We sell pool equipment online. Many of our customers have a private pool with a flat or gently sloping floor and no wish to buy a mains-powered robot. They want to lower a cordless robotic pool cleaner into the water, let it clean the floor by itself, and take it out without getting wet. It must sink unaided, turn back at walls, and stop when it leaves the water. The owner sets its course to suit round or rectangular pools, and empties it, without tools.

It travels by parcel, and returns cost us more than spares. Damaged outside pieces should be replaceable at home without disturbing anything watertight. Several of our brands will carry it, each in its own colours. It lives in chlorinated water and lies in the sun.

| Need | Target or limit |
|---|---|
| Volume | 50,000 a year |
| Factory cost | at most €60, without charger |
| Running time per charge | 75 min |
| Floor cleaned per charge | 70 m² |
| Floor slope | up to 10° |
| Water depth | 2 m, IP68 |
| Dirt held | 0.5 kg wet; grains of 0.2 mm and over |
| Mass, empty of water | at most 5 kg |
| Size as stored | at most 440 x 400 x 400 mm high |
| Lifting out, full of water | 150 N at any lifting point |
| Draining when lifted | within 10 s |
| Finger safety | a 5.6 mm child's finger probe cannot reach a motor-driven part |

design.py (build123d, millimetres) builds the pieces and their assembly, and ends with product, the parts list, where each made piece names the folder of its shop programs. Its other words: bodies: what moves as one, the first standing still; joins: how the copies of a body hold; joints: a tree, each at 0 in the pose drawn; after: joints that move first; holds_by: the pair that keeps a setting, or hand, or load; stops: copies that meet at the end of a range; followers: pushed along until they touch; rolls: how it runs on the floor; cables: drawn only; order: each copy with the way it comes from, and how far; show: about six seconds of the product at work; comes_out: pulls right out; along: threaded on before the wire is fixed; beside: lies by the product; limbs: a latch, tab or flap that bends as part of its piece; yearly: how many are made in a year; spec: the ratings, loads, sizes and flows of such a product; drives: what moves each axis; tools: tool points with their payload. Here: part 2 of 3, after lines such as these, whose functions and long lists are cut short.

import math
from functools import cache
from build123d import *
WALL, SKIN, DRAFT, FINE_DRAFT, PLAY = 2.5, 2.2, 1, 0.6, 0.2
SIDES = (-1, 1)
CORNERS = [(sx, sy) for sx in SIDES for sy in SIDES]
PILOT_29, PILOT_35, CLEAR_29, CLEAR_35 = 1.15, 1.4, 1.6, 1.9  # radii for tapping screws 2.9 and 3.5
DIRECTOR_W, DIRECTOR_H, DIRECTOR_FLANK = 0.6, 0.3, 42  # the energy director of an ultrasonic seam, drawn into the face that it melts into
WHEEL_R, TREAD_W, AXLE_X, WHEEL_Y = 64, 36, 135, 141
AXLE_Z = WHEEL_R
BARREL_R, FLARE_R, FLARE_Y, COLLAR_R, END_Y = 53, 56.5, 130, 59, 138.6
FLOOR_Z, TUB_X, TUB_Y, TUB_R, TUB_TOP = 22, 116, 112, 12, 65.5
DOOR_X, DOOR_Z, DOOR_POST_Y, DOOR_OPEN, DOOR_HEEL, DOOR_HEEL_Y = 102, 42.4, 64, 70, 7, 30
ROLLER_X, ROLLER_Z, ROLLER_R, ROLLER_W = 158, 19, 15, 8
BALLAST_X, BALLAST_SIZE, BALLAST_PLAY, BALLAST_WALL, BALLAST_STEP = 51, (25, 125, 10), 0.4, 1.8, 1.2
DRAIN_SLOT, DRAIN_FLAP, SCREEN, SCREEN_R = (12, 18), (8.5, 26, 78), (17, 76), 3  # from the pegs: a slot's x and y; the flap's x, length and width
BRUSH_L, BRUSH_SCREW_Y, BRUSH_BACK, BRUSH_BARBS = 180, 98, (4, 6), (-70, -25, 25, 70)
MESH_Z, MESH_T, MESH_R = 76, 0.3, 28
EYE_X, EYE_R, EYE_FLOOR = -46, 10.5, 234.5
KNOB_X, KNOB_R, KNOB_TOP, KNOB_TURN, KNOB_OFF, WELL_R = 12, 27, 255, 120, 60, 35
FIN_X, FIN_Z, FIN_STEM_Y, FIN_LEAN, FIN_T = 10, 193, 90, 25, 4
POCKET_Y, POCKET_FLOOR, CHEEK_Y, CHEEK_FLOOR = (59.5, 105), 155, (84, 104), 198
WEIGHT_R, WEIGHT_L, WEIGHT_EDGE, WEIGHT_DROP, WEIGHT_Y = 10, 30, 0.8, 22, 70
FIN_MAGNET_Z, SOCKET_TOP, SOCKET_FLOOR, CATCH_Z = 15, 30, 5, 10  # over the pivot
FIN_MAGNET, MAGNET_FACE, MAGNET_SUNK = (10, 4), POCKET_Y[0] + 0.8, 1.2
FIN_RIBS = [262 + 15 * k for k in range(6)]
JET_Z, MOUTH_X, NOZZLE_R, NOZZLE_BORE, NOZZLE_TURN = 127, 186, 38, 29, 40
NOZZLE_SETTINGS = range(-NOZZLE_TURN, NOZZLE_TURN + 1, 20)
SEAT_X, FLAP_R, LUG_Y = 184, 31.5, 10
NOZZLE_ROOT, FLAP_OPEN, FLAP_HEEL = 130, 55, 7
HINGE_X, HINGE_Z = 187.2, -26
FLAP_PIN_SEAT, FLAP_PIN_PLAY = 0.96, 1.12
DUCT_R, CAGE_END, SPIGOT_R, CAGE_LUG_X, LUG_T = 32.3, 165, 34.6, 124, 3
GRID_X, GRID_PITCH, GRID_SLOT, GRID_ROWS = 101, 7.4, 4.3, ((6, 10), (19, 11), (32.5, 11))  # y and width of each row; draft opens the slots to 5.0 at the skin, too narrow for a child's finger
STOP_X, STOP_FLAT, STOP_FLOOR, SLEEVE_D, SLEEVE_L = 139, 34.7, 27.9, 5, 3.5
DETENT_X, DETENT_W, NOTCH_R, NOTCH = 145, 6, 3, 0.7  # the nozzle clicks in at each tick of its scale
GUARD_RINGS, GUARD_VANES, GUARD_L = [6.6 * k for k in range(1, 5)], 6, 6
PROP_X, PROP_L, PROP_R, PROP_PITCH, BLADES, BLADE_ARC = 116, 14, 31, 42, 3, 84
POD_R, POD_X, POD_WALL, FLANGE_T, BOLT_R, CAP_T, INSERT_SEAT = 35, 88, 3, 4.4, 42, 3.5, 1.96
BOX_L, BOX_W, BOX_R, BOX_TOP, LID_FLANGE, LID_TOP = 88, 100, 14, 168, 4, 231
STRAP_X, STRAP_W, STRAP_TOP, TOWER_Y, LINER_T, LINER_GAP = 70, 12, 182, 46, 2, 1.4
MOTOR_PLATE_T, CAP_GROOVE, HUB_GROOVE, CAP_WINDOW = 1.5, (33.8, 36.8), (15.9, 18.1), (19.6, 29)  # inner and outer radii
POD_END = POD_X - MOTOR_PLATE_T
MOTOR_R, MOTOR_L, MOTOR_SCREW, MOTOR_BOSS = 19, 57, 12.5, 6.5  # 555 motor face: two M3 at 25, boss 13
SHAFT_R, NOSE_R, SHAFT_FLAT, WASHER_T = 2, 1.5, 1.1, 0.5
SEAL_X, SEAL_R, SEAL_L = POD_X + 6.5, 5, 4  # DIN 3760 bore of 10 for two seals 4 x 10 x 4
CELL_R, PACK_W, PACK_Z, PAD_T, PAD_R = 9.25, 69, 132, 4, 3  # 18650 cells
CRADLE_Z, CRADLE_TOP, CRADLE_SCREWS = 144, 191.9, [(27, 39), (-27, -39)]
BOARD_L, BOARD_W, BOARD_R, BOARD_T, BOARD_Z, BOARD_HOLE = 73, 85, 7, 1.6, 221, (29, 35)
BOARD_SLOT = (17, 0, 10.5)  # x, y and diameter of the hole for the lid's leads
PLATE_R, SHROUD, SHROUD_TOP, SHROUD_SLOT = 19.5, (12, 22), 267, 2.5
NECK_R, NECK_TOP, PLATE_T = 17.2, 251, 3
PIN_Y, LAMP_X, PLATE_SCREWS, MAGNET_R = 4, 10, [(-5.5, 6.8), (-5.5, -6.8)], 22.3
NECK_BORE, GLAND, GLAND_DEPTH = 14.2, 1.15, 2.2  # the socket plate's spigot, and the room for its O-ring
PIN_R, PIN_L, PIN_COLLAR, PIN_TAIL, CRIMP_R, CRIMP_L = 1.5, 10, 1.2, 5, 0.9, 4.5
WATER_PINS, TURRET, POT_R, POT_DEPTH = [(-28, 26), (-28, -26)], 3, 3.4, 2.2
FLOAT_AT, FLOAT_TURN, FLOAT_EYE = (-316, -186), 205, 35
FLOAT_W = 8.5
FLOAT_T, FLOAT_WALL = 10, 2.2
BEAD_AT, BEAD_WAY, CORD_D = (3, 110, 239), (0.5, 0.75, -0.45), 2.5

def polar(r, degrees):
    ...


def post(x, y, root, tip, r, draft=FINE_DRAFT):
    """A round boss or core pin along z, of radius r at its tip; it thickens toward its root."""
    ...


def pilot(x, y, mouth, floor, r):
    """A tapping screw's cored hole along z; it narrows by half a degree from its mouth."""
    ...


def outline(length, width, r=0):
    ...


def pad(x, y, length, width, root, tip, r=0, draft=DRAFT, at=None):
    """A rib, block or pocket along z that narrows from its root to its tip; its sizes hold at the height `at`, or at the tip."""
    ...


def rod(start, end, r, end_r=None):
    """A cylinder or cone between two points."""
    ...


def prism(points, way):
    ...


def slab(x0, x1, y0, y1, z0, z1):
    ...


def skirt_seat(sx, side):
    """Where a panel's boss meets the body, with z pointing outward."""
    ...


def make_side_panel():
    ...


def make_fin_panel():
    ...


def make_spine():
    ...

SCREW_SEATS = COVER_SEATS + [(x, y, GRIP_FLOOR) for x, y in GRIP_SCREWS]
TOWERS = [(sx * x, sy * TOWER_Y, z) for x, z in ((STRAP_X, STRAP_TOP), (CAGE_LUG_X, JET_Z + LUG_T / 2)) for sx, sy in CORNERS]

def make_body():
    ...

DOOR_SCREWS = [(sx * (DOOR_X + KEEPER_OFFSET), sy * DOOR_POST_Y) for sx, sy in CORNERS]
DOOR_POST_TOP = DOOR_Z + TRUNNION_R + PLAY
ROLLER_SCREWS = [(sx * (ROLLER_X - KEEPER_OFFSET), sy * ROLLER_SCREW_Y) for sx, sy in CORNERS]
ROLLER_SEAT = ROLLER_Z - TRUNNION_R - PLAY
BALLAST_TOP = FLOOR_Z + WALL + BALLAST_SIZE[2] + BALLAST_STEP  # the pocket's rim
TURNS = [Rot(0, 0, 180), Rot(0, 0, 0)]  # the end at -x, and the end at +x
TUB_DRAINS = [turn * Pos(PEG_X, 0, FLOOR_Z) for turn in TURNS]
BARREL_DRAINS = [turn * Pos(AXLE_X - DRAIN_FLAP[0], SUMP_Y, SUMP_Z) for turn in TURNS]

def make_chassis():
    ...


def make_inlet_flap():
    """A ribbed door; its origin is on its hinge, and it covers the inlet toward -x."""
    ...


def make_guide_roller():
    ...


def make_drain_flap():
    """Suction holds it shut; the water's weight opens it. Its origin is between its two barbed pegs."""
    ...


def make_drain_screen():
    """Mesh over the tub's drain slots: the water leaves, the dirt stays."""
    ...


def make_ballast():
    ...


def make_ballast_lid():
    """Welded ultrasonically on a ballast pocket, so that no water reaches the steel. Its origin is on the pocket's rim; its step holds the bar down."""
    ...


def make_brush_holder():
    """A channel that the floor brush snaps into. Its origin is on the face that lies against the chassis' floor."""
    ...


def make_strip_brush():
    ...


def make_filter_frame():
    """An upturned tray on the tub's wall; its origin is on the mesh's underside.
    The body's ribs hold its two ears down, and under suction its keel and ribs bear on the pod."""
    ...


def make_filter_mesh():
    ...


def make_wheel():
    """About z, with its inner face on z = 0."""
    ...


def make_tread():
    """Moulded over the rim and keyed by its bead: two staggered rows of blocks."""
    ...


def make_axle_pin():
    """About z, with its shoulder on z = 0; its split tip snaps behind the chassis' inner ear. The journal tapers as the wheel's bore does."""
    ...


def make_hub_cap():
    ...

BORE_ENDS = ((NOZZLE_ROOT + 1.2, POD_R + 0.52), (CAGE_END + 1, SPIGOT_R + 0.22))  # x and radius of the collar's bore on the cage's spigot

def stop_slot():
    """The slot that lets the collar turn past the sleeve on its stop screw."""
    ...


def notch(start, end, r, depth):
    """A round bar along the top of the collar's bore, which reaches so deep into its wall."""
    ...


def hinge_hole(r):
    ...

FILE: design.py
def make_nozzle():
    lip = NOZZLE_R - 1.2
    with BuildPart() as part:
        with BuildSketch():
            Polygon((NOZZLE_ROOT, POD_R + 1.2), (NOZZLE_ROOT, NOZZLE_R), (MOUTH_X - 0.8, lip), (MOUTH_X, lip - 0.8), (MOUTH_X, FLAP_R + 1.6), (SEAT_X, FLAP_R + 1.5), (SEAT_X, NOZZLE_BORE), (SEAT_X - 0.8, NOZZLE_BORE + 0.05), (SEAT_X - WALL, NOZZLE_BORE + 1.7), (SEAT_X - WALL, POD_R - 0.9), *BORE_ENDS[::-1], align=None)
        revolve(axis=Axis.X)
        # finger flutes, and the pointer on top
        add([Rot(30 * k, 0, 0) * rod((MOUTH_X + 1, 0, lip + 4.9), (MOUTH_X - 22, 0, lip + 6.3), 5.6) for k in range(1, 12)], mode=Mode.SUBTRACT)
        add(rod((NOZZLE_ROOT + 3, 0, NOZZLE_R - 1.3), (MOUTH_X - 1, 0, lip - 0.4), 1.2, 1))
        # the detent's notches
        add([Rot(angle, 0, 0) * notch(NOZZLE_ROOT - 1, CAGE_END + 0.5, NOTCH_R, NOTCH) for angle in NOZZLE_SETTINGS], mode=Mode.SUBTRACT)
        # the hollow lug for the flap's hinge
        add(Plane.YZ * pad(0, HINGE_Z - 2.7, 2 * LUG_Y, 10.6, SEAT_X - WALL, HINGE_X + 2.8, 1.5, at=SEAT_X))
        add(prism([(HINGE_X + x, -LUG_Y - 1, HINGE_Z + z) for x, z in ((0.8, 3), (3.2, 0.6), (3.2, 3))], (0, 2 * LUG_Y + 2, 0)), mode=Mode.SUBTRACT)
        add(Plane.YZ * pad(0, HINGE_Z - 2.7, 2 * LUG_Y - 7, 7, SEAT_X - WALL - 1, HINGE_X + 1.5, 0.8), mode=Mode.SUBTRACT)
        add([hinge_hole(FLAP_PIN_SEAT), stop_slot()], mode=Mode.SUBTRACT)
    return part.part


KNUCKLE_R = 2.6


def flap_heel():
    """x and z of the heel's corners, with the flap shut. Wide open, its first edge lies on the mouth's rim."""
    rim = MOUTH_X - HINGE_X
    corners = [Vector(corner).rotate(Axis.Z, FLAP_OPEN) for corner in ((rim, -2), (rim, -FLAP_HEEL), (1.2, -FLAP_HEEL), (KNUCKLE_R - 0.1, 0), (0, 0))]
    return [(HINGE_X + corner.X, HINGE_Z + corner.Y) for corner in corners]


def make_nozzle_flap():
    knuckle, inner, outer = KNUCKLE_R, LUG_Y + 0.3, LUG_Y + 5
    with BuildPart() as part:
        with BuildSketch(Plane.YZ.offset(SEAT_X)):
            Circle(FLAP_R)
            with Locations((0, HINGE_Z - 10)):
                Rectangle(80, 20, mode=Mode.SUBTRACT)
            with Locations((0, HINGE_Z)):
                Rectangle(2 * inner, 6.4, mode=Mode.SUBTRACT)
        extrude(amount=MOUTH_X - SEAT_X)
        for side in SIDES:
            with BuildSketch(Plane.XZ.offset(side * inner)):
                with Locations((HINGE_X, HINGE_Z)):
                    Circle(knuckle)
                    Rectangle(HINGE_X - SEAT_X - 1, knuckle, align=(Align.MAX, Align.MIN))
                    Rectangle(2, knuckle, align=(Align.MIN, Align.MAX))
                Polygon(*flap_heel(), align=None)
            extrude(amount=side * (outer - inner))
        # a forked rib stiffens the plate
        face = MOUTH_X - 0.3
        add([rod((face, 0, FLAP_R - 2), (face, 0, 0), 1.3), *[rod((face, 0, 3), (face, side * (LUG_Y + 2.6), HINGE_Z + 1.5), 1.2) for side in SIDES]])
        add(hinge_hole(FLAP_PIN_PLAY), mode=Mode.SUBTRACT)
    return part.part


CAGE_ROOT = POD_X + CAP_T


def stop_pilot():
    return post(STOP_X, 0, -POD_R, -STOP_FLOOR, PILOT_29, 0)


def make_cage():
    """Inlet grid, propeller duct, finger guard and the spigot that the nozzle turns on."""
    with BuildPart() as part:
        with BuildSketch():
            Polygon((CAGE_ROOT, DUCT_R + 0.45), (CAGE_ROOT, POD_R), (STOP_X + 4, POD_R), (CAGE_END - 1, SPIGOT_R), (CAGE_END, SPIGOT_R - 0.6), (CAGE_END, DUCT_R + 0.25), (STOP_X, DUCT_R), align=None)
        revolve(axis=Axis.X)
        for up in SIDES:
            add([pad(GRID_X + GRID_PITCH * k, side * y, GRID_SLOT, width, up * 40, up * 1.2, draft=FINE_DRAFT) for k in range(3) for side in SIDES for y, width in GRID_ROWS], mode=Mode.SUBTRACT)
            add([pad(CAGE_LUG_X, side * (TOWER_Y - 3), 11, 17, 0, up * LUG_T / 2, 2, at=0) for side in SIDES])
        # the detent: a tongue between two slits, with a nub that drops into the collar's notches
        add([pad((DETENT_X + CAGE_END + 2) / 2, side * (DETENT_W + 1.4) / 2, CAGE_END + 2 - DETENT_X, 1.4, POD_R + 1, DUCT_R - 2, 0.6) for side in SIDES], mode=Mode.SUBTRACT)
        add(notch(CAGE_END - 5, CAGE_END - 1.2, NOTCH_R - 0.1, NOTCH - 0.06) & slab(0, MOUTH_X, -DETENT_W, DETENT_W, SPIGOT_R - 0.4, NOZZLE_R))
        # the guard's vanes also take the swirl out of the jet
        with BuildSketch():
            with Locations(*[(STOP_X, r) for r in GUARD_RINGS]):
                Polygon((-GUARD_L / 2, -0.6), (0, -0.75), (GUARD_L / 2, -0.6), (GUARD_L / 2, 0.6), (0, 0.75), (-GUARD_L / 2, 0.6), align=None)
            with Locations((STOP_X, 0)):
                Rectangle(1.5, GUARD_RINGS[0], align=(Align.CENTER, Align.MIN))
        revolve(axis=Axis.X)
        first, last = GUARD_RINGS[0], DUCT_R + 1
        add([Rot(360 / GUARD_VANES * k, 0, 0) * (Plane.YZ * pad((first + last) / 2, 0, last - first, 1.2, STOP_X, STOP_X + way * GUARD_L / 2, draft=3)) for k in range(GUARD_VANES) for way in SIDES])
        # the stop screw's boss, and the flat that it draws its sleeve against
        add(post(STOP_X, 0, -POD_R + 1.5, -GUARD_RINGS[-1], 2.9, 0))
        add([post(CAGE_LUG_X, side * TOWER_Y, -3, 3, CLEAR_35, 0) for side in SIDES] + [stop_pilot(), post(STOP_X, 0, -NOZZLE_R, -STOP_FLAT, SLEEVE_D / 2 + PLAY)], mode=Mode.SUBTRACT)
    return part.part


def helicoid(start, arc, rise, inner, outer, z):
    """A screw surface about z between two radii."""
    turns = [k / 8 for k in range(9)]
    return Face.make_surface_from_curves(*[Edge.make_spline([(*polar(r, start + arc * t), z + rise * t) for t in turns], parameters=turns) for r in (inner, outer)])


BLADE_RISE, BLADE_T, BLADE_Z, PROP_HUB = PROP_PITCH * BLADE_ARC / 360, 2.2, 0.8, 6.5


def blade_wave(inner, outer):
    """Surfaces that wind up through the middle of each blade and fall back to the next."""
    step, arc, low = 360 / BLADES, BLADE_ARC + 2, BLADE_Z + BLADE_T / 2 - PROP_PITCH / 360
    rise = PROP_PITCH * arc / 360
    return [face for k in range(BLADES) for face in (helicoid(step * k - 1, arc, rise, inner, outer, low), helicoid(step * k - 1 + arc, step - arc, -rise, inner, outer, low + rise))]


def make_propeller():
    """About z, which points downstream; it turns clockwise as seen from there. Its bore has a flat."""
    with BuildPart() as part:
        add(post(0, 0, 0, PROP_L, PROP_HUB))
        # the hub's draft turns round along the blades' middle
        for face in blade_wave(PROP_HUB - 1, PROP_HUB + 1):
            add(Solid.extrude(face, (0, 0, -PROP_L)) - post(0, 0, PROP_L, -PROP_L, PROP_HUB - 0.4), mode=Mode.SUBTRACT)
        for k in range(BLADES):
            add(Solid.extrude(helicoid(360 / BLADES * k, BLADE_ARC, BLADE_RISE, PROP_HUB - 1, PROP_R, BLADE_Z), (0, 0, BLADE_T)))
        with BuildSketch():
            Circle(NOSE_R)
            with Locations((SHAFT_FLAT + 1, 0)):
                Rectangle(2, 4, mode=Mode.SUBTRACT)
        extrude(amount=PROP_L, taper=-0.5, mode=Mode.SUBTRACT)
        add(post(0, 0, -1, PROP_L - 2.5, PROP_HUB - 1.9) - post(0, 0, PROP_L, -2, 3.2), mode=Mode.SUBTRACT)
    return part.part


# ---------------------------------------------------------------- sealed pod

BOLTS = [polar(BOLT_R, 60 * k) for k in range(6)]
FLANGE_CORNERS, FLANGE_FILLET = [polar(BOLT_R + 5.2, 60 * k) for k in range(6)], 4.5
CAP_HOLES, CLEAR_M3 = [*BOLTS, (MOTOR_SCREW, 0), (-MOTOR_SCREW, 0)], 1.7
LID_SCREWS = [(sx * BOX_L / 2, sy * BOX_W / 2) for sx, sy in CORNERS]
SIDE_SCREWS = [(sx * (BOX_L / 2 + 5.5), 0) for sx in SIDES]  # they hold the lid's long sides shut over the barrel, where the box's wall is low
SIDE_SEAT, SIDE_PILOT = 3.5, 6.5  # the lid under their heads, and the depth of their blind pilots
LAND = 3.2  # the wall's top, which the lid's O-ring lies on
BORE_END = BOX_L / 2 - LAND - 1


def flange_outline():
    face = Face(Wire.make_polygon(FLANGE_CORNERS))
    return face.fillet_2d(FLANGE_FILLET, face.vertices())


def pod_bore(sx):
    """The barrel's bore, from its mouth to the battery box."""
    return rod((sx * (POD_END + 1), 0, 0), (sx * BORE_END, 0, 0), POD_R - POD_WALL + 0.02, POD_R - POD_WALL - 0.45)


def groove(radii, depth):
    """A face groove for an O-ring, sunk above z = 0."""
    inner, outer = radii
    return Solid.revolve(Face(Wire.make_polygon([(inner, 0, -0.1), (outer, 0, -0.1), (outer - 0.1, 0, depth), (inner + 0.1, 0, depth)])), 360, Axis.Z)


def cap_groove(sx):
    return Plane((sx * POD_END, 0, 0), z_dir=(-sx, 0, 0)) * groove(CAP_GROOVE, 1.55)


def make_pod():
    """The motors' barrel, with the battery box on it; its origin is on the jet's axis."""
    top, bore, inner_l, inner_w = BOX_TOP - JET_Z, POD_R - POD_WALL, BOX_L - 2 * LAND, BOX_W - 2 * LAND
    with BuildPart() as part:
        add(rod((-POD_END + 1, 0, 0), (POD_END - 1, 0, 0), POD_R))
        for sx in SIDES:
            flange = Solid.extrude(Plane.YZ.offset(sx * POD_END) * flange_outline(), (-sx * FLANGE_T, 0, 0))
            add(flange & prism([(sx * x, -50, z) for x, z in ((POD_END + 1, -50), (POD_END + 1, 50), (POD_END - FLANGE_T + 0.5, 50), (POD_END - FLANGE_T, 0), (POD_END - FLANGE_T + 0.5, -50))], (0, 100, 0)))
        add(pad(0, 0, BOX_L, BOX_W, 0, top, BOX_R, 0.5))
        add([post(x, y, 0, top, 4) for x, y in LID_SCREWS])
        add([Pos(x, y) * Rot(0, 0, 45 if x * y > 0 else -45) * pad(-5 if x > 0 else 5, 0, 5, 2.6, 0, top, draft=0.5) for x, y in LID_SCREWS])
        add([post(x, y, POD_R - 1, top, 3.4) + pad(x - math.copysign(4.5, x), y, 4, 2.6, POD_R - 1, top, draft=0.5) for x, y in SIDE_SCREWS])
        with BuildPart(mode=Mode.SUBTRACT):
            add(pad(0, 0, inner_l, inner_w, top + 1, POD_WALL, BOX_R - LAND, 0.5, at=top))
            add([pod_bore(sx) for sx in SIDES])
            add([rod((-BORE_END, 0, 0), (BORE_END, 0, 0), bore - 0.45), pad(0, 0, 2 * BORE_END, 2 * bore - 0.85, POD_WALL + 1, 0, draft=3)])
            # ribs under the battery, and bosses for its cradle
            add([pad(sx * 10, 0, 1.6, PACK_W + 8, -POD_R, PACK_Z - JET_Z, draft=0.5) for sx in SIDES], mode=Mode.SUBTRACT)
            add([post(x, y, 0, CRADLE_Z - JET_Z, 3) for x, y in CRADLE_SCREWS], mode=Mode.SUBTRACT)
        add([pilot(x, y, top + 1, top - 13, PILOT_35) for x, y in LID_SCREWS] + [post(x, y, -1, top - 15, 2) for x, y in LID_SCREWS], mode=Mode.SUBTRACT)
        add([pilot(x, y, top + 1, top - SIDE_PILOT, PILOT_29) for x, y in SIDE_SCREWS], mode=Mode.SUBTRACT)
        add([pilot(x, y, CRADLE_Z - JET_Z + 1, POD_WALL + 1, PILOT_29) for x, y in CRADLE_SCREWS], mode=Mode.SUBTRACT)
        add([rod((sx * (POD_END + 1), y, z), (sx * (POD_END - FLANGE_T - 1), y, z), INSERT_SEAT) for sx in SIDES for y, z in BOLTS], mode=Mode.SUBTRACT)
        add([cap_groove(sx) for sx in SIDES], mode=Mode.SUBTRACT)
    return part.part


def make_motor_plate():
    with BuildPart() as part:
        extrude(flange_outline(), amount=MOTOR_PLATE_T, dir=(0, 0, 1))
        Hole(MOTOR_BOSS + 0.05)
        with Locations(*CAP_HOLES):
            Hole(CLEAR_M3)
    return part.part


# Two fingers on each end cap snap into the cage's grid; they hold and clock the cage until its lugs are screwed down
SNAP_TURNS, SNAP_W, SNAP_R, SNAP_BARB = (79.5, 259.5), 9, DUCT_R - 0.1, 1
SNAP_Z = GRID_X + GRID_PITCH - GRID_SLOT / 2 + PLAY - POD_X


def snap_windows():
    """The opening under each barb."""
    return [Rot(0, 0, turn) * pad(SNAP_R + 1.4, 0, 2.8, SNAP_W, -1, SNAP_Z, draft=0.5) for turn in SNAP_TURNS]


def make_end_cap():
    """About z, outward, with the face that lies on the motor plate on z = 0. Its hub is reamed to 10 H8 for two lip seals; its windows let the water at the plate."""
    seal, flat = SEAL_X - POD_X, FLANGE_CORNERS[1][1]
    with BuildPart() as part:
        extrude(flange_outline(), amount=CAP_T, dir=(0, 0, 1), taper=DRAFT)
        # three lugs reach over the flats of the plate and the pod's flange
        for turn in (90, 210, 330):
            add([Rot(0, 0, turn) * lug for lug in (pad(flat + 0.7, 0, 3, 8, 0, CAP_T, at=0), pad(flat + 1.15, 0, 2.1, 8, 0, -MOTOR_PLATE_T - 3, draft=4, at=0))])
        add(post(0, 0, CAP_T, CAP_T + 5, DUCT_R + 0.1, 2) - post(0, 0, CAP_T + 6, CAP_T, DUCT_R - 1.9, 2))
        add([post(0, 0, CAP_T, seal, 9, DRAFT), post(0, 0, seal, seal + 2 * SEAL_L + 0.6, SEAL_R + 2.5, DRAFT)])
        with BuildSketch():
            Circle(CAP_WINDOW[1])
            Circle(CAP_WINDOW[0], mode=Mode.SUBTRACT)
            with PolarLocations(0, 3, angular_range=180):
                Rectangle(2 * BOLT_R, 5, mode=Mode.SUBTRACT)
            fillet(vertices(), 2)
        extrude(amount=CAP_T, taper=-DRAFT, mode=Mode.SUBTRACT)
        finger = ((SNAP_R - 2.1, CAP_T), (SNAP_R, CAP_T), (SNAP_R, SNAP_Z), (SNAP_R + SNAP_BARB, SNAP_Z), (SNAP_R + SNAP_BARB - 0.05, SNAP_Z + 0.8), (SNAP_R - 0.3, SNAP_Z + 3.5), (SNAP_R - 1.7, SNAP_Z + 3.5))
        for turn in SNAP_TURNS:
            add(Rot(0, 0, turn) * pad(SNAP_R, 0, 10, SNAP_W + 3.4, CAP_T + 6, CAP_T), mode=Mode.SUBTRACT)
            add(Rot(0, 0, turn) * (prism([(x, -SNAP_W, z) for x, z in finger], (0, 2 * SNAP_W, 0)) & pad(SNAP_R, 0, 10, SNAP_W - 0.1, CAP_T, SNAP_Z + 4, draft=0.5, at=SNAP_Z)))
        add(snap_windows(), mode=Mode.SUBTRACT)
        with BuildSketch(Plane.XZ):
            Polygon((0, -1), (MOTOR_BOSS + 0.6, -1), (MOTOR_BOSS + 0.08, 0.5), (MOTOR_BOSS + 0.04, seal - 2), (SEAL_R - 1.4, seal - 2), (SEAL_R - 1.4, seal - 0.8), (SEAL_R, seal), (SEAL_R, seal + 2 * SEAL_L), (SEAL_R + 0.6, seal + 2 * SEAL_L + 1), (0, seal + 2 * SEAL_L + 1), align=None)
        revolve(axis=Axis.Z, mode=Mode.SUBTRACT)
        add([groove(HUB_GROOVE, 1.15), *[post(x, y, -0.5, CAP_T + 0.1, CLEAR_M3) for x, y in CAP_HOLES]], mode=Mode.SUBTRACT)
    return part.part


def strap_room(wall, half_width):
    """All that lies inside and above the strap's inner face, or with a wall its outer face."""
    top, r, splay, ear = STRAP_TOP - JET_Z - wall, POD_R + LINER_GAP + wall, 1, TOWER_Y + 40
    with BuildPart() as part:
        with BuildSketch(Plane.YZ):
            with BuildLine():
                ThreePointArc((-r, 0), (0, -r), (r, 0))
                for side in SIDES:
                    FilletPolyline((side * r, 0), (side * (r + splay), top), (side * ear, top), radius=4 - wall)
                Polyline((-ear, top), (-ear, top + 40), (ear, top + 40), (ear, top))
            make_face()
        extrude(amount=half_width, both=True)
    return part.part.solid()


def make_strap():
    """A stirrup whose foam liner presses the pod up against the body; its origin is on the jet's axis."""
    top = STRAP_TOP - JET_Z
    with BuildPart() as part:
        add(pad(0, 0, STRAP_W, 2 * TOWER_Y + 12, top + 1, -POD_R - LINER_GAP - WALL - 1, draft=0.55, at=top))
        add(strap_room(WALL, STRAP_W), mode=Mode.INTERSECT)
        add(strap_room(0, STRAP_W), mode=Mode.SUBTRACT)
        add([post(0, side * TOWER_Y, top + 1, top - WALL - 1, CLEAR_35, 0) for side in SIDES], mode=Mode.SUBTRACT)
    return part.part


def make_battery_cradle():
    """A cup over the battery; its origin is on the face of its two ears."""
    top, length, width = CRADLE_TOP - CRADLE_Z, 4 * CELL_R + 0.6, PACK_W + 0.6
    with BuildPart() as part:
        add(pad(0, 0, length + 3.2, width + 3.2, 0, top, 2.6, FINE_DRAFT))
        add([pad(x - math.copysign(3, x), y - math.copysign(3, y), 14, 14, 0, WALL, 3) for x, y in CRADLE_SCREWS])
        add(pad(0, 0, length, width, -1, top - 1.6, 1, FINE_DRAFT), mode=Mode.SUBTRACT)
        # a window for the pack's leads
        add(pad(0, PACK_W / 2 - 9, 22, 12, top + 1, top - 3, 3), mode=Mode.SUBTRACT)
        with Locations(*CRADLE_SCREWS):
            Hole(CLEAR_29)
    return part.part


def make_battery_pad():
    with BuildPart() as part:
        with BuildSketch():
            RectangleRounded(32, 28, PAD_R)
        extrude(amount=PAD_T)
    return part.part


def make_lid():
    """Its origin is on its sealing face. The neck on top is the power ring's bearing."""
    top, neck, inner = LID_TOP - BOX_TOP, NECK_TOP - BOX_TOP, LID_TOP - BOX_TOP - POD_WALL

    def box(offset, root, tip, at, draft=DRAFT):
        return pad(0, 0, BOX_L + 2 * offset, BOX_W + 2 * offset, root, tip, BOX_R + offset, draft, at)

    with BuildPart() as part:
        add([box(2.5, 0, LID_FLANGE, 0), box(-1.5, 0, top, 0), box(-LAND - 0.2, 0, -3, 0, 3)])
        # each screw sits in a tube that a rib ties to the wall, to carry the O-ring's thrust
        add([post(x, y, 0, 16, 5.3) for x, y in LID_SCREWS + SIDE_SCREWS])
        add([Pos(x, y) * Rot(0, 0, 45 if x * y > 0 else -45) * pad(-6.6 if x > 0 else 6.6, 0, 4, 2.2, 0, 16) for x, y in LID_SCREWS])
        add([pad(x - math.copysign(6.6, x), y, 4, 2.2, 0, 16) for x, y in SIDE_SCREWS])
        add([post(x, y, 17, LID_FLANGE, 3.6) for x, y in LID_SCREWS], mode=Mode.SUBTRACT)
        add([post(x, y, 17, SIDE_SEAT, 3.6) + post(x, y, -1, SIDE_SEAT + 1, CLEAR_29, 0) for x, y in SIDE_SCREWS], mode=Mode.SUBTRACT)
        add(box(-1.5 - POD_WALL, -4, inner, 0), mode=Mode.SUBTRACT)
        add(box(-0.2, -0.1, 1.55, 0) - box(-3, 2, -1, 0), mode=Mode.SUBTRACT)
        add([post(KNOB_X, 0, top, neck - 4.3, NECK_R + 1.1, 0.5), post(KNOB_X, 0, top, neck, NECK_R, 0.5)])
        add([post(KNOB_X, 0, neck + 1, top, NECK_BORE, 0.5), post(KNOB_X, 0, neck + 1, neck - GLAND_DEPTH, NECK_BORE + GLAND, 0)], mode=Mode.SUBTRACT)
        add(rod((KNOB_X, 0, neck - 0.4), (KNOB_X, 0, neck + 0.4), NECK_BORE + GLAND, NECK_BORE + GLAND + 0.6), mode=Mode.SUBTRACT)
        # the power ring's two stops, and the wall that backs them
        past = math.degrees(2 * math.asin(2.5 / MAGNET_R)) + 0.1
        add([post(KNOB_X + x, y, top, top + 4, 1.45) for x, y in (polar(MAGNET_R, KNOB_OFF - past), polar(MAGNET_R, KNOB_OFF + KNOB_TURN + past))])
        backing = Face(Wire.make_polygon([(MAGNET_R + x, 0, top + z) for x, z in ((-1.1, 0), (1.1, 0), (1, 4), (-1, 4))]))
        add(Pos(KNOB_X, 0) * Rot(0, 0, KNOB_OFF + KNOB_TURN + past) * Solid.revolve(backing, 360 - KNOB_TURN - 2 * past, Axis.Z))
        # each water pin stands on a turret that sheds the film, over a cup for its resin
        add([post(x, y, top, top + TURRET, POT_R + 0.6, 40) for x, y in WATER_PINS])
        add([post(x, y, inner - 1, inner + TURRET, POT_R, 0) for x, y in WATER_PINS], mode=Mode.SUBTRACT)
        bosses = [(sx * BOARD_HOLE[0], sy * BOARD_HOLE[1]) for sx, sy in CORNERS]
        add([post(x, y, inner, BOARD_Z - BOX_TOP, 2.9) for x, y in bosses])
        add([post(x, y, BOARD_Z - BOX_TOP - 1, inner + 1.5, PILOT_29, 0) for x, y in bosses], mode=Mode.SUBTRACT)
        holes = [(KNOB_X + x, y, CLEAR_29) for x, y in PLATE_SCREWS] + [(KNOB_X + 5, 0, 6.5)] + [(x, y, PIN_R - 0.04) for x, y in WATER_PINS]
        add([post(x, y, inner - 1, top + TURRET + 0.5, r, 0) for x, y, r in holes] + [post(x, y, -1, LID_FLANGE + 1, CLEAR_35, 0) for x, y in LID_SCREWS], mode=Mode.SUBTRACT)
    return part.part


KNOB_FOOT = LID_TOP + 0.3


def make_power_ring():
    """About z, with its foot on z = 0 and its magnet on +x."""
    top, ledge, skirt = KNOB_TOP - KNOB_FOOT, NECK_TOP - PLAY - KNOB_FOOT, KNOB_R - 2.3
    with BuildPart() as part:
        with BuildSketch(Plane.XZ):
            Polygon((skirt, 0), (KNOB_R, 0), (KNOB_R - 0.4, top - 1), (KNOB_R - 1.4, top), (PLATE_R + 0.5, top), (PLATE_R + 0.4, ledge), (NECK_R + 0.25, ledge), (NECK_R + 0.25, ledge - 2), (NECK_R + 1.33, ledge - 2), (NECK_R + 1.38, ledge - 6.4), (NECK_R + 1.8, ledge - 7), (NECK_R + 3.2, ledge - 7), (NECK_R + 3.4, ledge - 2), (PLATE_R + 2.3, ledge - 1), (PLATE_R + 2.5, top - 2.2), (skirt - 0.4, top - 2.2), align=None)
        revolve(axis=Axis.Z)
        add(post(MAGNET_R, 0, top - 2, 0, 3.5, 0.5) - post(0, 0, ledge - 0.5, top, PLATE_R + 1.4, 0))
        add([post(MAGNET_R, 0, -1, 5.5, 2.53), post(MAGNET_R, 0, 4, top - 7, 1.7), post(MAGNET_R + 0.6, 0, top - 8, top - 2.4, 1)], mode=Mode.SUBTRACT)
        add([Rot(0, 0, 10 * k + 5) * post(KNOB_R + 0.4, 0, top + 1, 4, 1.1, 1.6) for k in range(36)], mode=Mode.SUBTRACT)
        # the mark that points to off or on
        add(pad(-KNOB_R + 4.2, 0, 3.6, 1.2, top + 1, top - 0.5), mode=Mode.SUBTRACT)
    return part.part


def socket_cup():
    return post(0, 0, -GLAND_DEPTH - 3, 0, NECK_BORE - 1.3)


def make_socket_plate():
    """Charging socket and lamp holder, which plugs the lid's neck; its origin is on its underside."""
    top, foot = SHROUD_TOP - NECK_TOP, LID_TOP - NECK_TOP
    with BuildPart() as part:
        Cylinder(PLATE_R, PLATE_T, align=(Align.CENTER, Align.CENTER, Align.MIN))
        add(pad(0, 0, *SHROUD, PLATE_T, top, 2))
        add(pad(0, 0, SHROUD[0] - 3, SHROUD[1] - 3, top + 1, PLATE_T, 1, at=top), mode=Mode.SUBTRACT)
        # a slot in each end drains the shroud down to its floor, and a rib parts the two pins
        add(pad(0, 0, SHROUD_SLOT, SHROUD[1] + 4, top + 1, PLATE_T), mode=Mode.SUBTRACT)
        add(pad(0, 0, SHROUD[0] - 2, 1.2, PLATE_T, PLATE_T + 2.5))
        add(pad(SHROUD[0] / 2 - 1.8, 0, 2.4, 1.6, PLATE_T, top - 0.5))  # the plug's key
        add([post(x, y, 0, foot + 0.1, 2.9) for x, y in PLATE_SCREWS])
        add([pilot(x, y, foot, foot + 10.8, PILOT_29) + post(x, y, foot, 0.6, 0.9) for x, y in PLATE_SCREWS], mode=Mode.SUBTRACT)
        add(post(0, 0, 0, -GLAND_DEPTH - 2, NECK_BORE - 0.02) - socket_cup())
        add([post(0, side * PIN_Y, -1, PLATE_T + 1, PIN_R - 0.04, 0) for side in SIDES] + [post(LAMP_X, 0, -1, PLATE_T + 1, 1.55, 0)], mode=Mode.SUBTRACT)
    return part.part


PIN_END = -PIN_COLLAR - PIN_TAIL
PIN_PROFILE = [(0, PIN_L), (PIN_R - 0.4, PIN_L), (PIN_R, PIN_L - 0.6), (PIN_R, 0), (2.4, 0), (2.4, -PIN_COLLAR), (PIN_R, -PIN_COLLAR), (PIN_R, PIN_END), (CRIMP_R, PIN_END), (CRIMP_R, PIN_END + CRIMP_L), (0, PIN_END + CRIMP_L)]


def make_contact_pin():
    """Its origin is on the collar's bearing face. Its lead is crimped into the hollow tail first; then it is pressed in by the collar, and potted."""
    with BuildPart() as part:
        with BuildSketch(Plane.XZ):
            Polygon(*PIN_PROFILE, align=None)
        revolve(axis=Axis.Z)
    return part.part


def make_controller():
    with BuildPart() as part:
        with BuildSketch():
            RectangleRounded(BOARD_L, BOARD_W, BOARD_R)
            with GridLocations(2 * BOARD_HOLE[0], 2 * BOARD_HOLE[1], 2, 2):
                Circle(CLEAR_29, mode=Mode.SUBTRACT)
            with Locations(BOARD_SLOT[:2]):
                Circle(BOARD_SLOT[2] / 2, mode=Mode.SUBTRACT)
        extrude(amount=BOARD_T)
    return part.part


# ---------------------------------------------------------------- fin and float

STEM_W = 8
BARB_ROOM = 0.25  # over the fin's barb, with the stem on the socket's floor
FIN_GATE_Y, GATE_POCKET = FIN_STEM_Y - 1.7, (2.6, 3.6, 0.7)  # the gate's stub under the stem's foot, and its pocket in the socket's floor
ROCKER_WAIST = FIN_STEM_Y - STEM_W / 2 - 2.2  # where the rocker is widest
ALONG_Y = Plane((0, 0, 0), (1, 0, 0), (0, 1, 0))  # its z runs along y, its y downward


def fin_socket():
    length, width, depth = GATE_POCKET
    return pad(0, FIN_STEM_Y, FIN_T + 0.1, STEM_W + 0.1, SOCKET_TOP + 30, SOCKET_FLOOR, draft=0.5) + pad(0, FIN_GATE_Y, length, width, SOCKET_FLOOR + 1, SOCKET_FLOOR - depth, draft=3)


def make_rocker():
    """The fin's pivot, with a weight below and a magnet above; its origin is where its axis meets y = 0."""
    near, far, part_y = POCKET_Y[0] + 0.4, POCKET_Y[1] - 0.4, ROCKER_WAIST
    with BuildPart() as part:
        for end, sleeve, web in ((near, WEIGHT_Y - 2, WEIGHT_Y), (far, WEIGHT_Y + WEIGHT_L, WEIGHT_Y + WEIGHT_L - 2)):
            add(ALONG_Y * post(0, 0, part_y, end, 4.3, 0.5))
            add(ALONG_Y * post(0, WEIGHT_DROP, part_y, sleeve, WEIGHT_R + 1.8, 0.5))
            add(ALONG_Y * pad(0, 7.3, 2.4, 8, part_y, web, draft=0.5))
        add(ALONG_Y * pad(0, -(SOCKET_TOP + 3) / 2, FIN_T + 4, SOCKET_TOP - 3, part_y, 2 * FIN_STEM_Y - part_y))
        add(ALONG_Y * post(0, -FIN_MAGNET_Z, part_y, MAGNET_FACE, 6.6, 0.5))
        add(ALONG_Y * pad(0, -6.4, 2.4, 5.6, part_y, near + 1, draft=0.5))
        add([ALONG_Y * post(0, 0, end + math.copysign(1, end - part_y), part_y, 2.1, 0.5) for end in (near, far)], mode=Mode.SUBTRACT)
        add([ALONG_Y * post(0, WEIGHT_DROP, far, WEIGHT_Y, WEIGHT_R + 0.03, 0.5), ALONG_Y * post(0, WEIGHT_DROP, near, WEIGHT_Y + 1, WEIGHT_R - 3)], mode=Mode.SUBTRACT)
        add([ALONG_Y * post(0, -FIN_MAGNET_Z, near, MAGNET_FACE + MAGNET_SUNK + FIN_MAGNET[1], FIN_MAGNET[0] / 2 + 0.03), ALONG_Y * post(0, -FIN_MAGNET_Z, near, part_y - 1.4, 4.2)], mode=Mode.SUBTRACT)
        # the socket, and the window that the fin's barb catches in
        add([fin_socket(), ALONG_Y * pad(0, -CATCH_Z + 2.3, FIN_T, 4.6, far, FIN_STEM_Y + STEM_W / 2 - 0.5, draft=FINE_DRAFT)], mode=Mode.SUBTRACT)
    return part.part


def make_fin():
    """A ribbed blade that the water lays over; its origin is the rocker's."""
    inner, outer, root, foot = FIN_STEM_Y - STEM_W / 2, FIN_STEM_Y + STEM_W / 2, 249, FIN_Z + SOCKET_FLOOR
    catch = FIN_Z + CATCH_Z - BARB_ROOM
    with BuildPart() as part:
        with BuildSketch(Plane.YZ.shift_origin((0, 0, -FIN_Z))) as blade:
            with BuildLine():
                Spline((65, 345), (53, 352), (35, 347), (21, 330), (17, 306), (19, 283))
                Polyline((19, 283), (inner - 4, root - 2), (inner, root - 7), (inner, foot), (outer - 3.4, foot), (outer - 3.4, foot + 13), (outer - 2, foot + 13), (outer - 2, foot + 0.6), (outer - 0.5, foot + 0.6), (outer + 0.6, catch - 0.8), (outer + 0.6, catch), (outer, catch), (outer, root), (65, 345))
            make_face()
        extrude(amount=FIN_T / 2, both=True)
        for side in SIDES:
            # the blade is thinner than its stem, between ribs
            with BuildSketch(Plane.YZ.shift_origin((0, 0, -FIN_Z)).offset(side * 0.9)):
                with Locations((50, root + 62)):
                    Rectangle(120, 120)
            extrude(amount=side * 2, mode=Mode.SUBTRACT)
            for z in FIN_RIBS:
                reach = (blade.sketch & slab(-1, 1, 0, 120, z - FIN_Z - 0.5, z - FIN_Z + 0.5)).bounding_box()
                add(Plane.YZ * pad(reach.center().Y, z - FIN_Z, reach.size.Y - 2.5, 1.7, 0, side * 5, draft=3, at=0))
    return part.part


def make_fin_weight():
    with BuildPart() as part:
        Cylinder(WEIGHT_R, WEIGHT_L, align=(Align.CENTER, Align.CENTER, Align.MIN))
        chamfer(edges().filter_by(GeomType.CIRCLE), WEIGHT_EDGE)
    return part.part

def float_plan(inset):
    """Six lobes, with the cord's eye on +x."""
    eye = 14 - inset
    with BuildSketch() as star:
        Polygon(*[polar(42.5 if k % 2 else 56, 30 * k) for k in range(12)], align=None)
        fillet([v for v in vertices() if Vector(v).length > 50], 13)
        fillet([v for v in vertices() if Vector(v).length < 43], 16)
    rim = star.face().outer_wire()
    with BuildSketch() as ring:
        add(Face(rim.offset_2d(-inset) if inset else rim))
        add(Face(rim.offset_2d(inset - FLOAT_W)), mode=Mode.SUBTRACT)
        with Locations((FLOAT_EYE, 0)):
            Circle(eye)
            Circle(14 - FLOAT_W + inset, mode=Mode.SUBTRACT)
        if not inset:
            fillet([v for v in ring.vertices() if abs((Vector(v) - Vector(FLOAT_EYE, 0)).length - eye) < 0.01 and abs(v.Y) > 1], 3)
    return ring.sketch


def make_float_half():
    """Two are welded rim to rim into the hollow ring that the robot is pulled up by."""
    channel, roof = FLOAT_W - 2 * FLOAT_WALL, FLOAT_T / 2 - FLOAT_WALL
    with BuildPart() as part:
        extrude(float_plan(0), amount=FLOAT_T / 2, dir=(0, 0, 1))
        fillet(edges().group_by(Axis.Z)[-1], 3)
        extrude(float_plan(FLOAT_WALL), amount=roof, dir=(0, 0, 1), mode=Mode.SUBTRACT)
        # energy directors on one side of the eye; the other half's close the seams
        with BuildSketch():
            add(float_plan((FLOAT_WALL - DIRECTOR_W) / 2) - float_plan((FLOAT_WALL + DIRECTOR_W) / 2))
            Rectangle(200, 100, align=(Align.CENTER, Align.MIN), mode=Mode.INTERSECT)
        extrude(amount=DIRECTOR_H, dir=(0, 0, -1), taper=DIRECTOR_FLANK)
        # two webs end in tongues that enter the other half's channel
        middle = part.part.bounding_box().max.X - FLOAT_W / 2
        for turn in (60, 120):
            add([Rot(0, 0, turn) * pad(middle, 0, length, 1.2, root, tip, draft=draft, at=0) for length, root, tip, draft in ((channel + 1, roof + 0.5, 0, DRAFT), (channel - 0.2, 0, -1.5, 8))])
    return part.part


def make_cord_float():
    """A foam bead that keeps the cord clear of the fin and the wheels."""
    with BuildPart() as part:
        with BuildSketch(Plane.XZ):
            with BuildLine():
                ThreePointArc((5, -13), (11.5, 0), (5, 13))
                Polyline((5, 13), (1.6, 13), (CORD_D / 2, 0), (1.6, -13), (5, -13))
            make_face()
        revolve(axis=Axis.Z)
    return part.part


# ---------------------------------------------------------------- bought parts


def screw(d, length, head_d, head_h, point, flange=0):
    """A cross-recessed pan head screw; with a flange, a washer head."""
    with BuildPart() as part:
        with BuildSketch(Plane.XZ):
            washer = [(flange / 2, 0), (flange / 2, 0.8), (head_d / 2, 0.8)] if flange else [(head_d / 2, 0)]
            Polygon((0, -length), (0.1 * d if point > 1 else 0.38 * d, -length), (d / 2, point - length), (d / 2, 0), *washer, (head_d / 2, head_h / 2), (head_d / 3, head_h), (0, head_h), align=None)
        revolve(axis=Axis.Z)
        with Locations((0, 0, head_h)):
            Box(0.55 * head_d, 0.2 * d, head_h, mode=Mode.SUBTRACT)
            Box(0.2 * d, 0.55 * head_d, head_h, mode=Mode.SUBTRACT)
    return part.part


def tapping(d, length, flange=0):
    return screw(d, length, round(1.89 * d, 1), round(0.83 * d, 1), 0.8 * d, flange)


def o_ring(bore, cord):
    return Solid.make_torus((bore + cord) / 2, cord / 2)


def disc(d, height, bore=0, edge=0.2):
    with BuildPart() as part:
        Cylinder(d / 2, height, align=(Align.CENTER, Align.CENTER, Align.MIN))
        if edge:
            chamfer(edges().filter_by(GeomType.CIRCLE), edge)
        if bore:
            Hole(bore / 2)
    return part.part


def lid_seal():
    """An O-ring as it lies, stretched by 2%, round the inner wall of the lid's groove."""
    path = outline(BOX_L - 4, BOX_W - 4, BOX_R - 2).outer_wire()
    return Solid.sweep(Face(Wire.make_circle(1, Plane(path @ 0, z_dir=path % 0))), path)


def motor_case():
    """About z, with its face on z = 0."""
    with BuildPart() as part:
        Cylinder(MOTOR_R, MOTOR_L, align=(Align.CENTER, Align.CENTER, Align.MAX))
        fillet(edges().filter_by(GeomType.CIRCLE), 1.5)
        add([post(0, 0, 0, 4.3, MOTOR_BOSS, 0), post(0, 0, -MOTOR_L, -MOTOR_L - 4, MOTOR_BOSS, 0)])
        add([pad(side * 14, 0, 0.6, 4, -MOTOR_L, -MOTOR_L - 6, draft=0) for side in SIDES])
        add([post(0, 0, 5, 2 - MOTOR_L, SHAFT_R + 0.03, 0), *[post(side * MOTOR_SCREW, 0, 0, -6.5, 1.5, 0) for side in SIDES]], mode=Mode.SUBTRACT)
        add(post(0, 0, -8, 12 - MOTOR_L, 13.5, 0), mode=Mode.SUBTRACT)
    return part.part


SHAFT_STEP, SHAFT_THREAD, SHAFT_END = [PROP_X - POD_END + x for x in (-WASHER_T, PROP_L - 1.5, PROP_L + 5.5)]


def motor_rotor():
    """The nut draws the propeller, between two washers, against the shaft's shoulder."""
    with BuildPart() as part:
        add([post(0, 0, 2.1 - MOTOR_L, SHAFT_STEP, SHAFT_R, 0), post(0, 0, 0, SHAFT_END, NOSE_R, 0), post(0, 0, -8.2, 12.2 - MOTOR_L, 13, 0)])
        add(slab(SHAFT_FLAT, 3, -2, 2, SHAFT_STEP, SHAFT_END + 1), mode=Mode.SUBTRACT)
    return part.part


def strap_liner():
    """Foam tape as it is stuck in the strap's bow, before the pod squeezes it."""
    outer = POD_R + LINER_GAP
    section = Face(Wire.make_polygon([(x, r, 0) for x, r in ((-4.5, outer), (4.5, outer), (4.5, outer - LINER_T), (-4.5, outer - LINER_T))]))
    return Rot(210, 0, 0) * Solid.revolve(section, 120, Axis.X)


def potting(cup, *standing):
    """Resin as it sets in a cup under z = 0, round what stands in it."""
    return (cup & slab(-20, 20, -20, 20, -POT_DEPTH, 0)).cut(*standing).solids().sort_by(SortBy.VOLUME)[-1]


def lock_nut():
    with BuildPart() as part:
        with BuildSketch():
            RegularPolygon(2.75, 6, major_radius=False)
        extrude(amount=2.4)
        add(rod((0, 0, 2.4), (0, 0, 4), 2.6, 2.2))
        Hole(1.5)
    return part.part


def battery():
    """Six cells along y in a shrink sleeve, two wide and three high."""
    with BuildPart() as part:
        with BuildSketch(Plane.XZ):
            with Locations((0, 3 * CELL_R)):
                RectangleRounded(4 * CELL_R, 6 * CELL_R, CELL_R - 2)
        extrude(amount=PACK_W / 2, both=True)
    return part.part


def lamp():
    with BuildPart() as part:
        add([post(0, 0, 0, 1, 1.9, 0), post(0, 0, 1, 3.66, 1.5, 0)])
        with Locations((0, 0, 3.66)):
            Sphere(1.49)
        add([pad(side * 1.25, 0, 0.5, 0.5, 0, -4, draft=0) for side in SIDES])
    return part.part


# ---------------------------------------------------------------- places

ENDS = [Pos(0, 0, JET_Z) * turn for turn in TURNS]
HUBS = [Pos(sx * AXLE_X, sy * WHEEL_Y, AXLE_Z) * Rot(-90 * sy, 0, 0) for sx, sy in CORNERS]
UPWARD = Rot(180, 0, 0)  # a screw that is driven from below
FIN_PIVOT = Pos(FIN_X, 0, FIN_Z)
RING = Pos(KNOB_X, 0, KNOB_FOOT) * Rot(0, 0, KNOB_OFF)
PLATE = Pos(KNOB_X, 0, NECK_TOP)
LAMP = Pos(LAMP_X, 0, -1) * Rot(0, 0, 90)
LID_INSIDE = LID_TOP - POD_WALL
BOARD_SCREWS = [(sx * BOARD_HOLE[0], sy * BOARD_HOLE[1]) for sx, sy in CORNERS]
PINS = [(KNOB_X, side * PIN_Y, NECK_TOP) for side in SIDES] + [(x, y, LID_INSIDE + TURRET) for x, y in WATER_PINS]

# The controller's sockets, which face down: x and y of the plus pin, the step to the other, and how far under the board the leads end in their plug.
# No two are of one type. They are plugged while the lid lies upturned beside the pod
SOCKETS = {
    "pack": ((-2, -27), (3.96, 0), 16), "thermistor": ((-1, -17.5), (1.25, 0), 6),
    "motor 1": ((-28, -21), (0, 5), 16), "motor 2": ((28, -21), (0, 5.5), 16),
    "charge": ((29, 11), (0, 2.5), 10), "lamp": ((16, 15), (1.5, 0), 6), "water": ((3, -1), (0, 2), 8),
}


def outward(x):
    """On a jet's axis at x, with z pointing out of the nozzle."""
    return Plane.YZ.offset(x).location


def names(piece, first, last=None):
    return [f"{piece}-{k}" for k in range(first, (last or first) + 1)]


def lead(d, finish, points, body="cover"):
    """A cable through points; it leaves each one parallel to the line between its neighbours."""
    ways = [Vector(points[min(k + 1, len(points) - 1)]) - Vector(points[max(k - 1, 0)]) for k in range(len(points))]
    return {"d": d, "finish": finish, "through": [[body, list(p), [round(v, 3) for v in way.normalized()]] for p, way in zip(points, ways)]}


def plug(socket, pin, below=0):
    (x, y), (dx, dy), height = SOCKETS[socket]
    return (x + pin * dx, y + pin * dy, BOARD_Z - BOARD_T - height - below)


def wiring():
    leads, pack_top, tail = [], PACK_Z + 6 * CELL_R, PIN_COLLAR + PIN_TAIL
    for pin, finish in enumerate(("red plastic", "black plastic")):
        side = 2 * pin - 1
        # what runs from the pod to the lid lies in a loop beside the battery, so that the lid lifts 100 mm with its plugs in
        loop = [(7, pack_top), (9.3, 193.2), (16, 196), (21.6, 193), (23.2, 186), (23.2, 170), (30, 163), (36.6, 170), (36.6, 188), (32, 196.5), (22, 199.3), (11, 198.4)]
        x, y, z = plug("pack", pin)
        leads.append(lead(2.2, finish, [*[(-out, y + 0.4 - 3 * pin, up) for out, up in loop], (x - 2.6, y - pin, z - 4.8), (x, y, z)]))
        x, y, z = plug("thermistor", pin)
        leads.append(lead(1, "yellow plastic", [*[(out, -26.6 - 1.6 * (1 - pin), up) for out, up in loop], (x + 4, y - 4 + pin, z - 11), (x, y, z - 5), (x, y, z)]))
        for socket, sx in (("motor 1", -1), ("motor 2", 1)):
            tag, plane = (sx * (POD_END - MOTOR_L - 4.5), side * 14), sx * (25.5 + 5.5 * pin)
            loop = [(20, 153), (30, 170), (22, 188), (8, 182), (3, 167), (-7, 158), (-17, 168)]
            leads.append(lead(2.2, finish, [(*tag, JET_Z + 2), (*tag, JET_Z + 12), *[(plane, y, z) for y, z in loop], plug(socket, pin, 12), plug(socket, pin)]))
        # the lid's leads come down through the board and turn up into their sockets
        slot_x, slot_y = BOARD_SLOT[:2]
        for socket, d, colour, start, hole in (
            ("charge", 1.6, finish, [(KNOB_X, -side * PIN_Y, NECK_TOP - tail), (KNOB_X, -side * PIN_Y, NECK_TOP - tail - 2)], (slot_x + 0.4, slot_y - side * 1.3)),
            ("lamp", 1, "green plastic", [(KNOB_X + LAMP_X, side * 1.25, NECK_TOP - 5), (KNOB_X + LAMP_X, side * 1.25, NECK_TOP - 7)], (slot_x + 2.8, slot_y + side * 1.25)),
        ):
            x, y, z = plug(socket, pin)
            turn = ((x + hole[0]) / 2, (y + hole[1]) / 2, z - 9)
            leads.append(lead(d, colour, [*start, (*hole, LID_TOP), (*hole, BOARD_Z), (*hole, z - 1), turn, (x, y, z - 2), (x, y, z)]))
        (px, py), (x, y, z), end, gap = WATER_PINS[1 - pin], plug("water", pin), LID_INSIDE + TURRET - tail, BOARD_Z + 3.4
        bend = [(px, py, end + 1), (px, py, end), (px + 1, py, end - 2.2), (px + 4, py, BOARD_Z + 0.7)]
        leads.append(lead(1, "blue plastic", [*bend, (slot_x - 14, side * 1.5, gap), (slot_x - 7, side * 1.2, gap), (slot_x - 2.4, side * 1.2, BOARD_Z - 1.5), (slot_x - 2.4, y, z - 1), (x + 5.8, y, z - 7), (x, y, z - 2), (x, y, z)]))
    return leads


def cord():
    """Tied round the bar in the rope eye, through the bead between two knots, under the robot, and through the float's eye."""
    floor, bead, way = CORD_D / 2, Vector(BEAD_AT), Vector(BEAD_WAY).normalized()
    eye = [Vector(*FLOAT_AT) + Vector(*polar(FLOAT_EYE + out, FLOAT_TURN), z) for out, z in ((30, floor), (20, 6), (12, FLOAT_T + 1.6), (4, FLOAT_T + 0.8), (0, 2.5))]
    bar = [(EYE_X + x, 0, EYE_FLOOR + z) for x, z in ((1, 17), (4.5, 8), (0, 3), (-4.5, 8), (-1, 17), (0, 38))]
    fall = [(-42, 22, 280), (-26, 66, 262), *[tuple(bead + way * far) for far in (-17, 0, 17)], (20, 150, 185), (0, 165, 80), (-30, 145, 10)]
    lying = [(x, y, floor) for x, y in ((-75, 122), (-135, 116), (-152, 79), (-156, 51), (-174, 23), (-216, 0), (-286, -42), (-330, -56), (-357, -104), (-378, -160), (-386, -200))]
    line = lead(CORD_D, "white plastic", [*bar, *fall, *lying, *map(tuple, eye)])
    for point in line["through"][len(bar) + len(fall):]:
        point[0] = "chassis"
    knot = lead(3 * CORD_D, "white plastic", [(EYE_X, 0, EYE_FLOOR + 15), (EYE_X, 0, EYE_FLOOR + 27)])
    loose_end = lead(CORD_D, "white plastic", [(EYE_X, 0, EYE_FLOOR + 27), (EYE_X - 6, 0, EYE_FLOOR + 35), (EYE_X - 20, 1, EYE_FLOOR + 29), (EYE_X - 30, 2, EYE_FLOOR + 12)])
    stoppers = [lead(2 * CORD_D, "white plastic", [tuple(bead + way * side * far) for far in (13.2, 17)]) for side in SIDES]
    return [line, knot, loose_end, *stoppers]


if __name__ == "__main__":
    wheel, tread, axle_pin, hub_cap = make_wheel(), make_tread(), make_axle_pin(), make_hub_cap()
    inlet_flap, drain_flap, roller, ballast = make_inlet_flap(), make_drain_flap(), make_guide_roller(), make_ballast()
    ballast_lid, motor_plate, liner, sleeve = make_ballast_lid(), make_motor_plate(), strap_liner(), disc(SLEEVE_D, SLEEVE_L, 3.2, 0)
    end_cap, cage, propeller, strap, contact_pin = make_end_cap(), make_cage(), make_propeller(), make_strap(), make_contact_pin()
    nozzle, nozzle_flap, motor, rotor = make_nozzle(), make_nozzle_flap(), motor_case(), motor_rotor()
    screw_35, screw_29, short_screw, keeper = tapping(3.5, 13), tapping(2.9, 13), tapping(2.9, 9.5), tapping(3.5, 9.5, 10)
    screw_m3, insert, nut, lip_seal = screw(3, 10, 5.6, 2.4, 0.36), post(0, 0, 0, -4, 2, 0) - post(0, 0, 1, -5, 1.5, 0), lock_nut(), disc(2 * SEAL_R + 0.2, SEAL_L, 2 * SHAFT_R)
    cap_seal, hub_seal, flap_pin = o_ring(2 * CAP_GROOVE[0] + 0.1, 2), o_ring(2 * HUB_GROOVE[0] + 0.1, 1.5), disc(2, 30)
    drain_screen, float_half, socket_plate, status_lamp, washer = make_drain_screen(), make_float_half(), make_socket_plate(), lamp(), disc(7, WASHER_T, 3.2, 0)
    socket_resin = potting(socket_cup(), socket_plate, LAMP * status_lamp, *[Pos(0, side * PIN_Y) * contact_pin for side in SIDES])
    pin_resin = potting(post(0, 0, 0, -3, POT_R, 0), contact_pin)
    assembly = Compound(children=[
        make_chassis(),  # Chassis-1
        *[hub * wheel for hub in HUBS],  # Wheel
        *[hub * tread for hub in HUBS],  # Tread
        *[hub * Pos(0, 0, END_Y - WHEEL_Y) * Rot(0, 0, 90) * axle_pin for hub in HUBS],  # Axle pin
        *[hub * Pos(0, 0, TREAD_W) * hub_cap for hub in HUBS],  # Hub cap
        *[Pos(sx * ROLLER_X, 0, ROLLER_Z) * Rot(90, 0, 0) * roller for sx in SIDES],  # Guide roller
        *[turn * Pos(DOOR_X, 0, DOOR_Z) * inlet_flap for turn in TURNS],  # Inlet flap
        *[place * drain_flap for place in TUB_DRAINS + BARREL_DRAINS],  # Drain flap
        *[place * Pos(DRAIN_SLOT[0], 0, WALL) * drain_screen for place in TUB_DRAINS],  # Drain screen
        *[Pos(sx * BALLAST_X, 0, FLOOR_Z + WALL) * ballast for sx in SIDES],  # Ballast
        *[Pos(sx * BALLAST_X, 0, BALLAST_TOP) * ballast_lid for sx in SIDES],  # Ballast lid
        *[Pos(x, y, DOOR_POST_TOP) * keeper for x, y in DOOR_SCREWS],  # Washer head screw
        *[Pos(x, y, ROLLER_SEAT) * UPWARD * keeper for x, y in ROLLER_SCREWS],  # Washer head screw
        *[Pos(0, side * BRUSH_SCREW_Y, FLOOR_Z - WALL) * UPWARD * keeper for side in SIDES],  # Washer head screw
        Pos(0, 0, FLOOR_Z) * make_brush_holder(),  # Brush holder-1
        Pos(0, 0, FLOOR_Z - WALL) * make_strip_brush(),  # Strip brush-1
        Pos(0, 0, MESH_Z) * make_filter_frame(),  # Filter frame-1
        Pos(0, 0, MESH_Z) * make_filter_mesh(),  # Filter mesh-1
        make_body(),  # Body-1
        make_spine(),  # Spine-1
        make_side_panel(),  # Side panel-1
        make_fin_panel(),  # Fin panel-1
        *[Pos(x, y, z - WALL) * UPWARD * screw_35 for x, y, z in SCREW_SEATS],  # Shell screw
        *[Pos(x, y, z - (WALL if z == STRAP_TOP else LUG_T)) * UPWARD * screw_35 for x, y, z in TOWERS],  # Shell screw
        *[Pos(x, y, BOX_TOP + LID_FLANGE) * screw_35 for x, y in LID_SCREWS],  # Shell screw
        Pos(0, 0, JET_Z) * make_pod(),  # Pod-1
        *[end * outward(POD_END) * Pos(*bolt) * insert for end in ENDS for bolt in BOLTS],  # Insert
        *[end * outward(POD_X) * end_cap for end in ENDS],  # End cap
        *[end * outward(POD_END) * motor_plate for end in ENDS],  # Motor plate
        *[end * outward(POD_END - 0.8) * cap_seal for end in ENDS],  # Cap seal
        *[end * outward(POD_X + 0.6) * hub_seal for end in ENDS],  # Hub seal
        *[end * outward(CAGE_ROOT) * Pos(*bolt) * washer for end in ENDS for bolt in BOLTS],  # Cap washer
        *[end * outward(CAGE_ROOT + WASHER_T) * Pos(*bolt) * screw_m3 for end in ENDS for bolt in BOLTS],  # Cap screw
        *[end * outward(POD_END) * motor for end in ENDS],  # Motor
        *[end * outward(POD_END) * rotor for end in ENDS],  # Motor rotor
        *[end * outward(CAGE_ROOT) * Pos(side * MOTOR_SCREW, 0) * screw_m3 for end in ENDS for side in SIDES],  # Sealing screw
        *[end * outward(SEAL_X + k * SEAL_L) * lip_seal for end in ENDS for k in range(2)],  # Lip seal
        *[end * outward(x) * washer for end in ENDS for x in (PROP_X - WASHER_T, PROP_X + PROP_L)],  # Propeller washer
        *[end * outward(PROP_X) * propeller for end in ENDS],  # Propeller
        *[end * outward(PROP_X + PROP_L + WASHER_T) * nut for end in ENDS],  # Propeller nut
        *[end * cage for end in ENDS],  # Cage
        *[end * nozzle for end in ENDS],  # Nozzle
        *[end * nozzle_flap for end in ENDS],  # Nozzle flap
        *[end * Pos(HINGE_X, 15, HINGE_Z) * Rot(90, 0, 0) * flap_pin for end in ENDS],  # Flap pin
        *[end * Pos(STOP_X, 0, -STOP_FLAT - SLEEVE_L) * sleeve for end in ENDS],  # Stop sleeve
        *[end * Pos(STOP_X, 0, -STOP_FLAT - SLEEVE_L) * UPWARD * short_screw for end in ENDS],  # Short screw
        *[Pos(x, y, BOARD_Z - BOARD_T) * UPWARD * short_screw for x, y in BOARD_SCREWS],  # Short screw
        *[skirt_seat(sx, side).location * Pos(0, 0, -WALL) * UPWARD * short_screw for side in SIDES for sx in SIDES],  # Short screw
        *[Pos(x, y, BOX_TOP + SIDE_SEAT) * short_screw for x, y in SIDE_SCREWS],  # Short screw
        *[end * Pos(STRAP_X, 0, 0) * strap for end in ENDS],  # Strap
        *[end * Pos(STRAP_X, 0, 0) * liner for end in ENDS],  # Strap liner
        Pos(0, 0, PACK_Z) * battery(),  # Battery-1
        Pos(0, 0, PACK_Z + 6 * CELL_R) * make_battery_pad(),  # Battery pad-1
        Pos(0, 0, CRADLE_Z) * Rot(0, 0, 180) * make_battery_cradle(),  # Battery cradle-1
        *[Pos(x, y, CRADLE_Z + WALL) * screw_29 for x, y in CRADLE_SCREWS],  # Long screw
        *[Pos(KNOB_X + x, y, LID_INSIDE) * UPWARD * screw_29 for x, y in PLATE_SCREWS],  # Long screw
        Pos(0, 0, BOX_TOP) * make_lid(),  # Lid-1
        Pos(0, 0, BOX_TOP + 0.8) * lid_seal(),  # Lid seal-1
        Pos(0, 0, BOARD_Z) * UPWARD * make_controller(),  # Controller-1
        RING * make_power_ring(),  # Power ring-1
        RING * Pos(MAGNET_R, 0, 0.5) * disc(5, 5),  # Ring magnet-1
        PLATE * Pos(0, 0, -3.3) * o_ring(34, 1.5),  # Ring friction ring-1
        PLATE * socket_plate,  # Socket plate-1
        PLATE * Pos(0, 0, -GLAND_DEPTH / 2) * o_ring(28, 1.5),  # Socket seal-1
        PLATE * LAMP * status_lamp,  # Status lamp-1
        *[Pos(*place) * contact_pin for place in PINS],  # Contact pin
        PLATE * socket_resin,  # Socket potting-1
        *[Pos(x, y, LID_INSIDE + TURRET) * pin_resin for x, y in WATER_PINS],  # Pin potting
        FIN_PIVOT * make_rocker(),  # Rocker-1
        FIN_PIVOT * make_fin(),  # Fin-1
        FIN_PIVOT * Pos(0, WEIGHT_Y, -WEIGHT_DROP) * Rot(-90, 0, 0) * make_fin_weight(),  # Fin weight-1
        FIN_PIVOT * Pos(0, MAGNET_FACE + MAGNET_SUNK, FIN_MAGNET_Z) * Rot(-90, 0, 0) * disc(*FIN_MAGNET),  # Fin magnet-1
        FIN_PIVOT * Pos(0, MAGNET_FACE, FIN_MAGNET_Z) * Rot(-90, 0, 0) * disc(FIN_MAGNET[0] + 0.15, MAGNET_SUNK, edge=0),  # Magnet potting-1
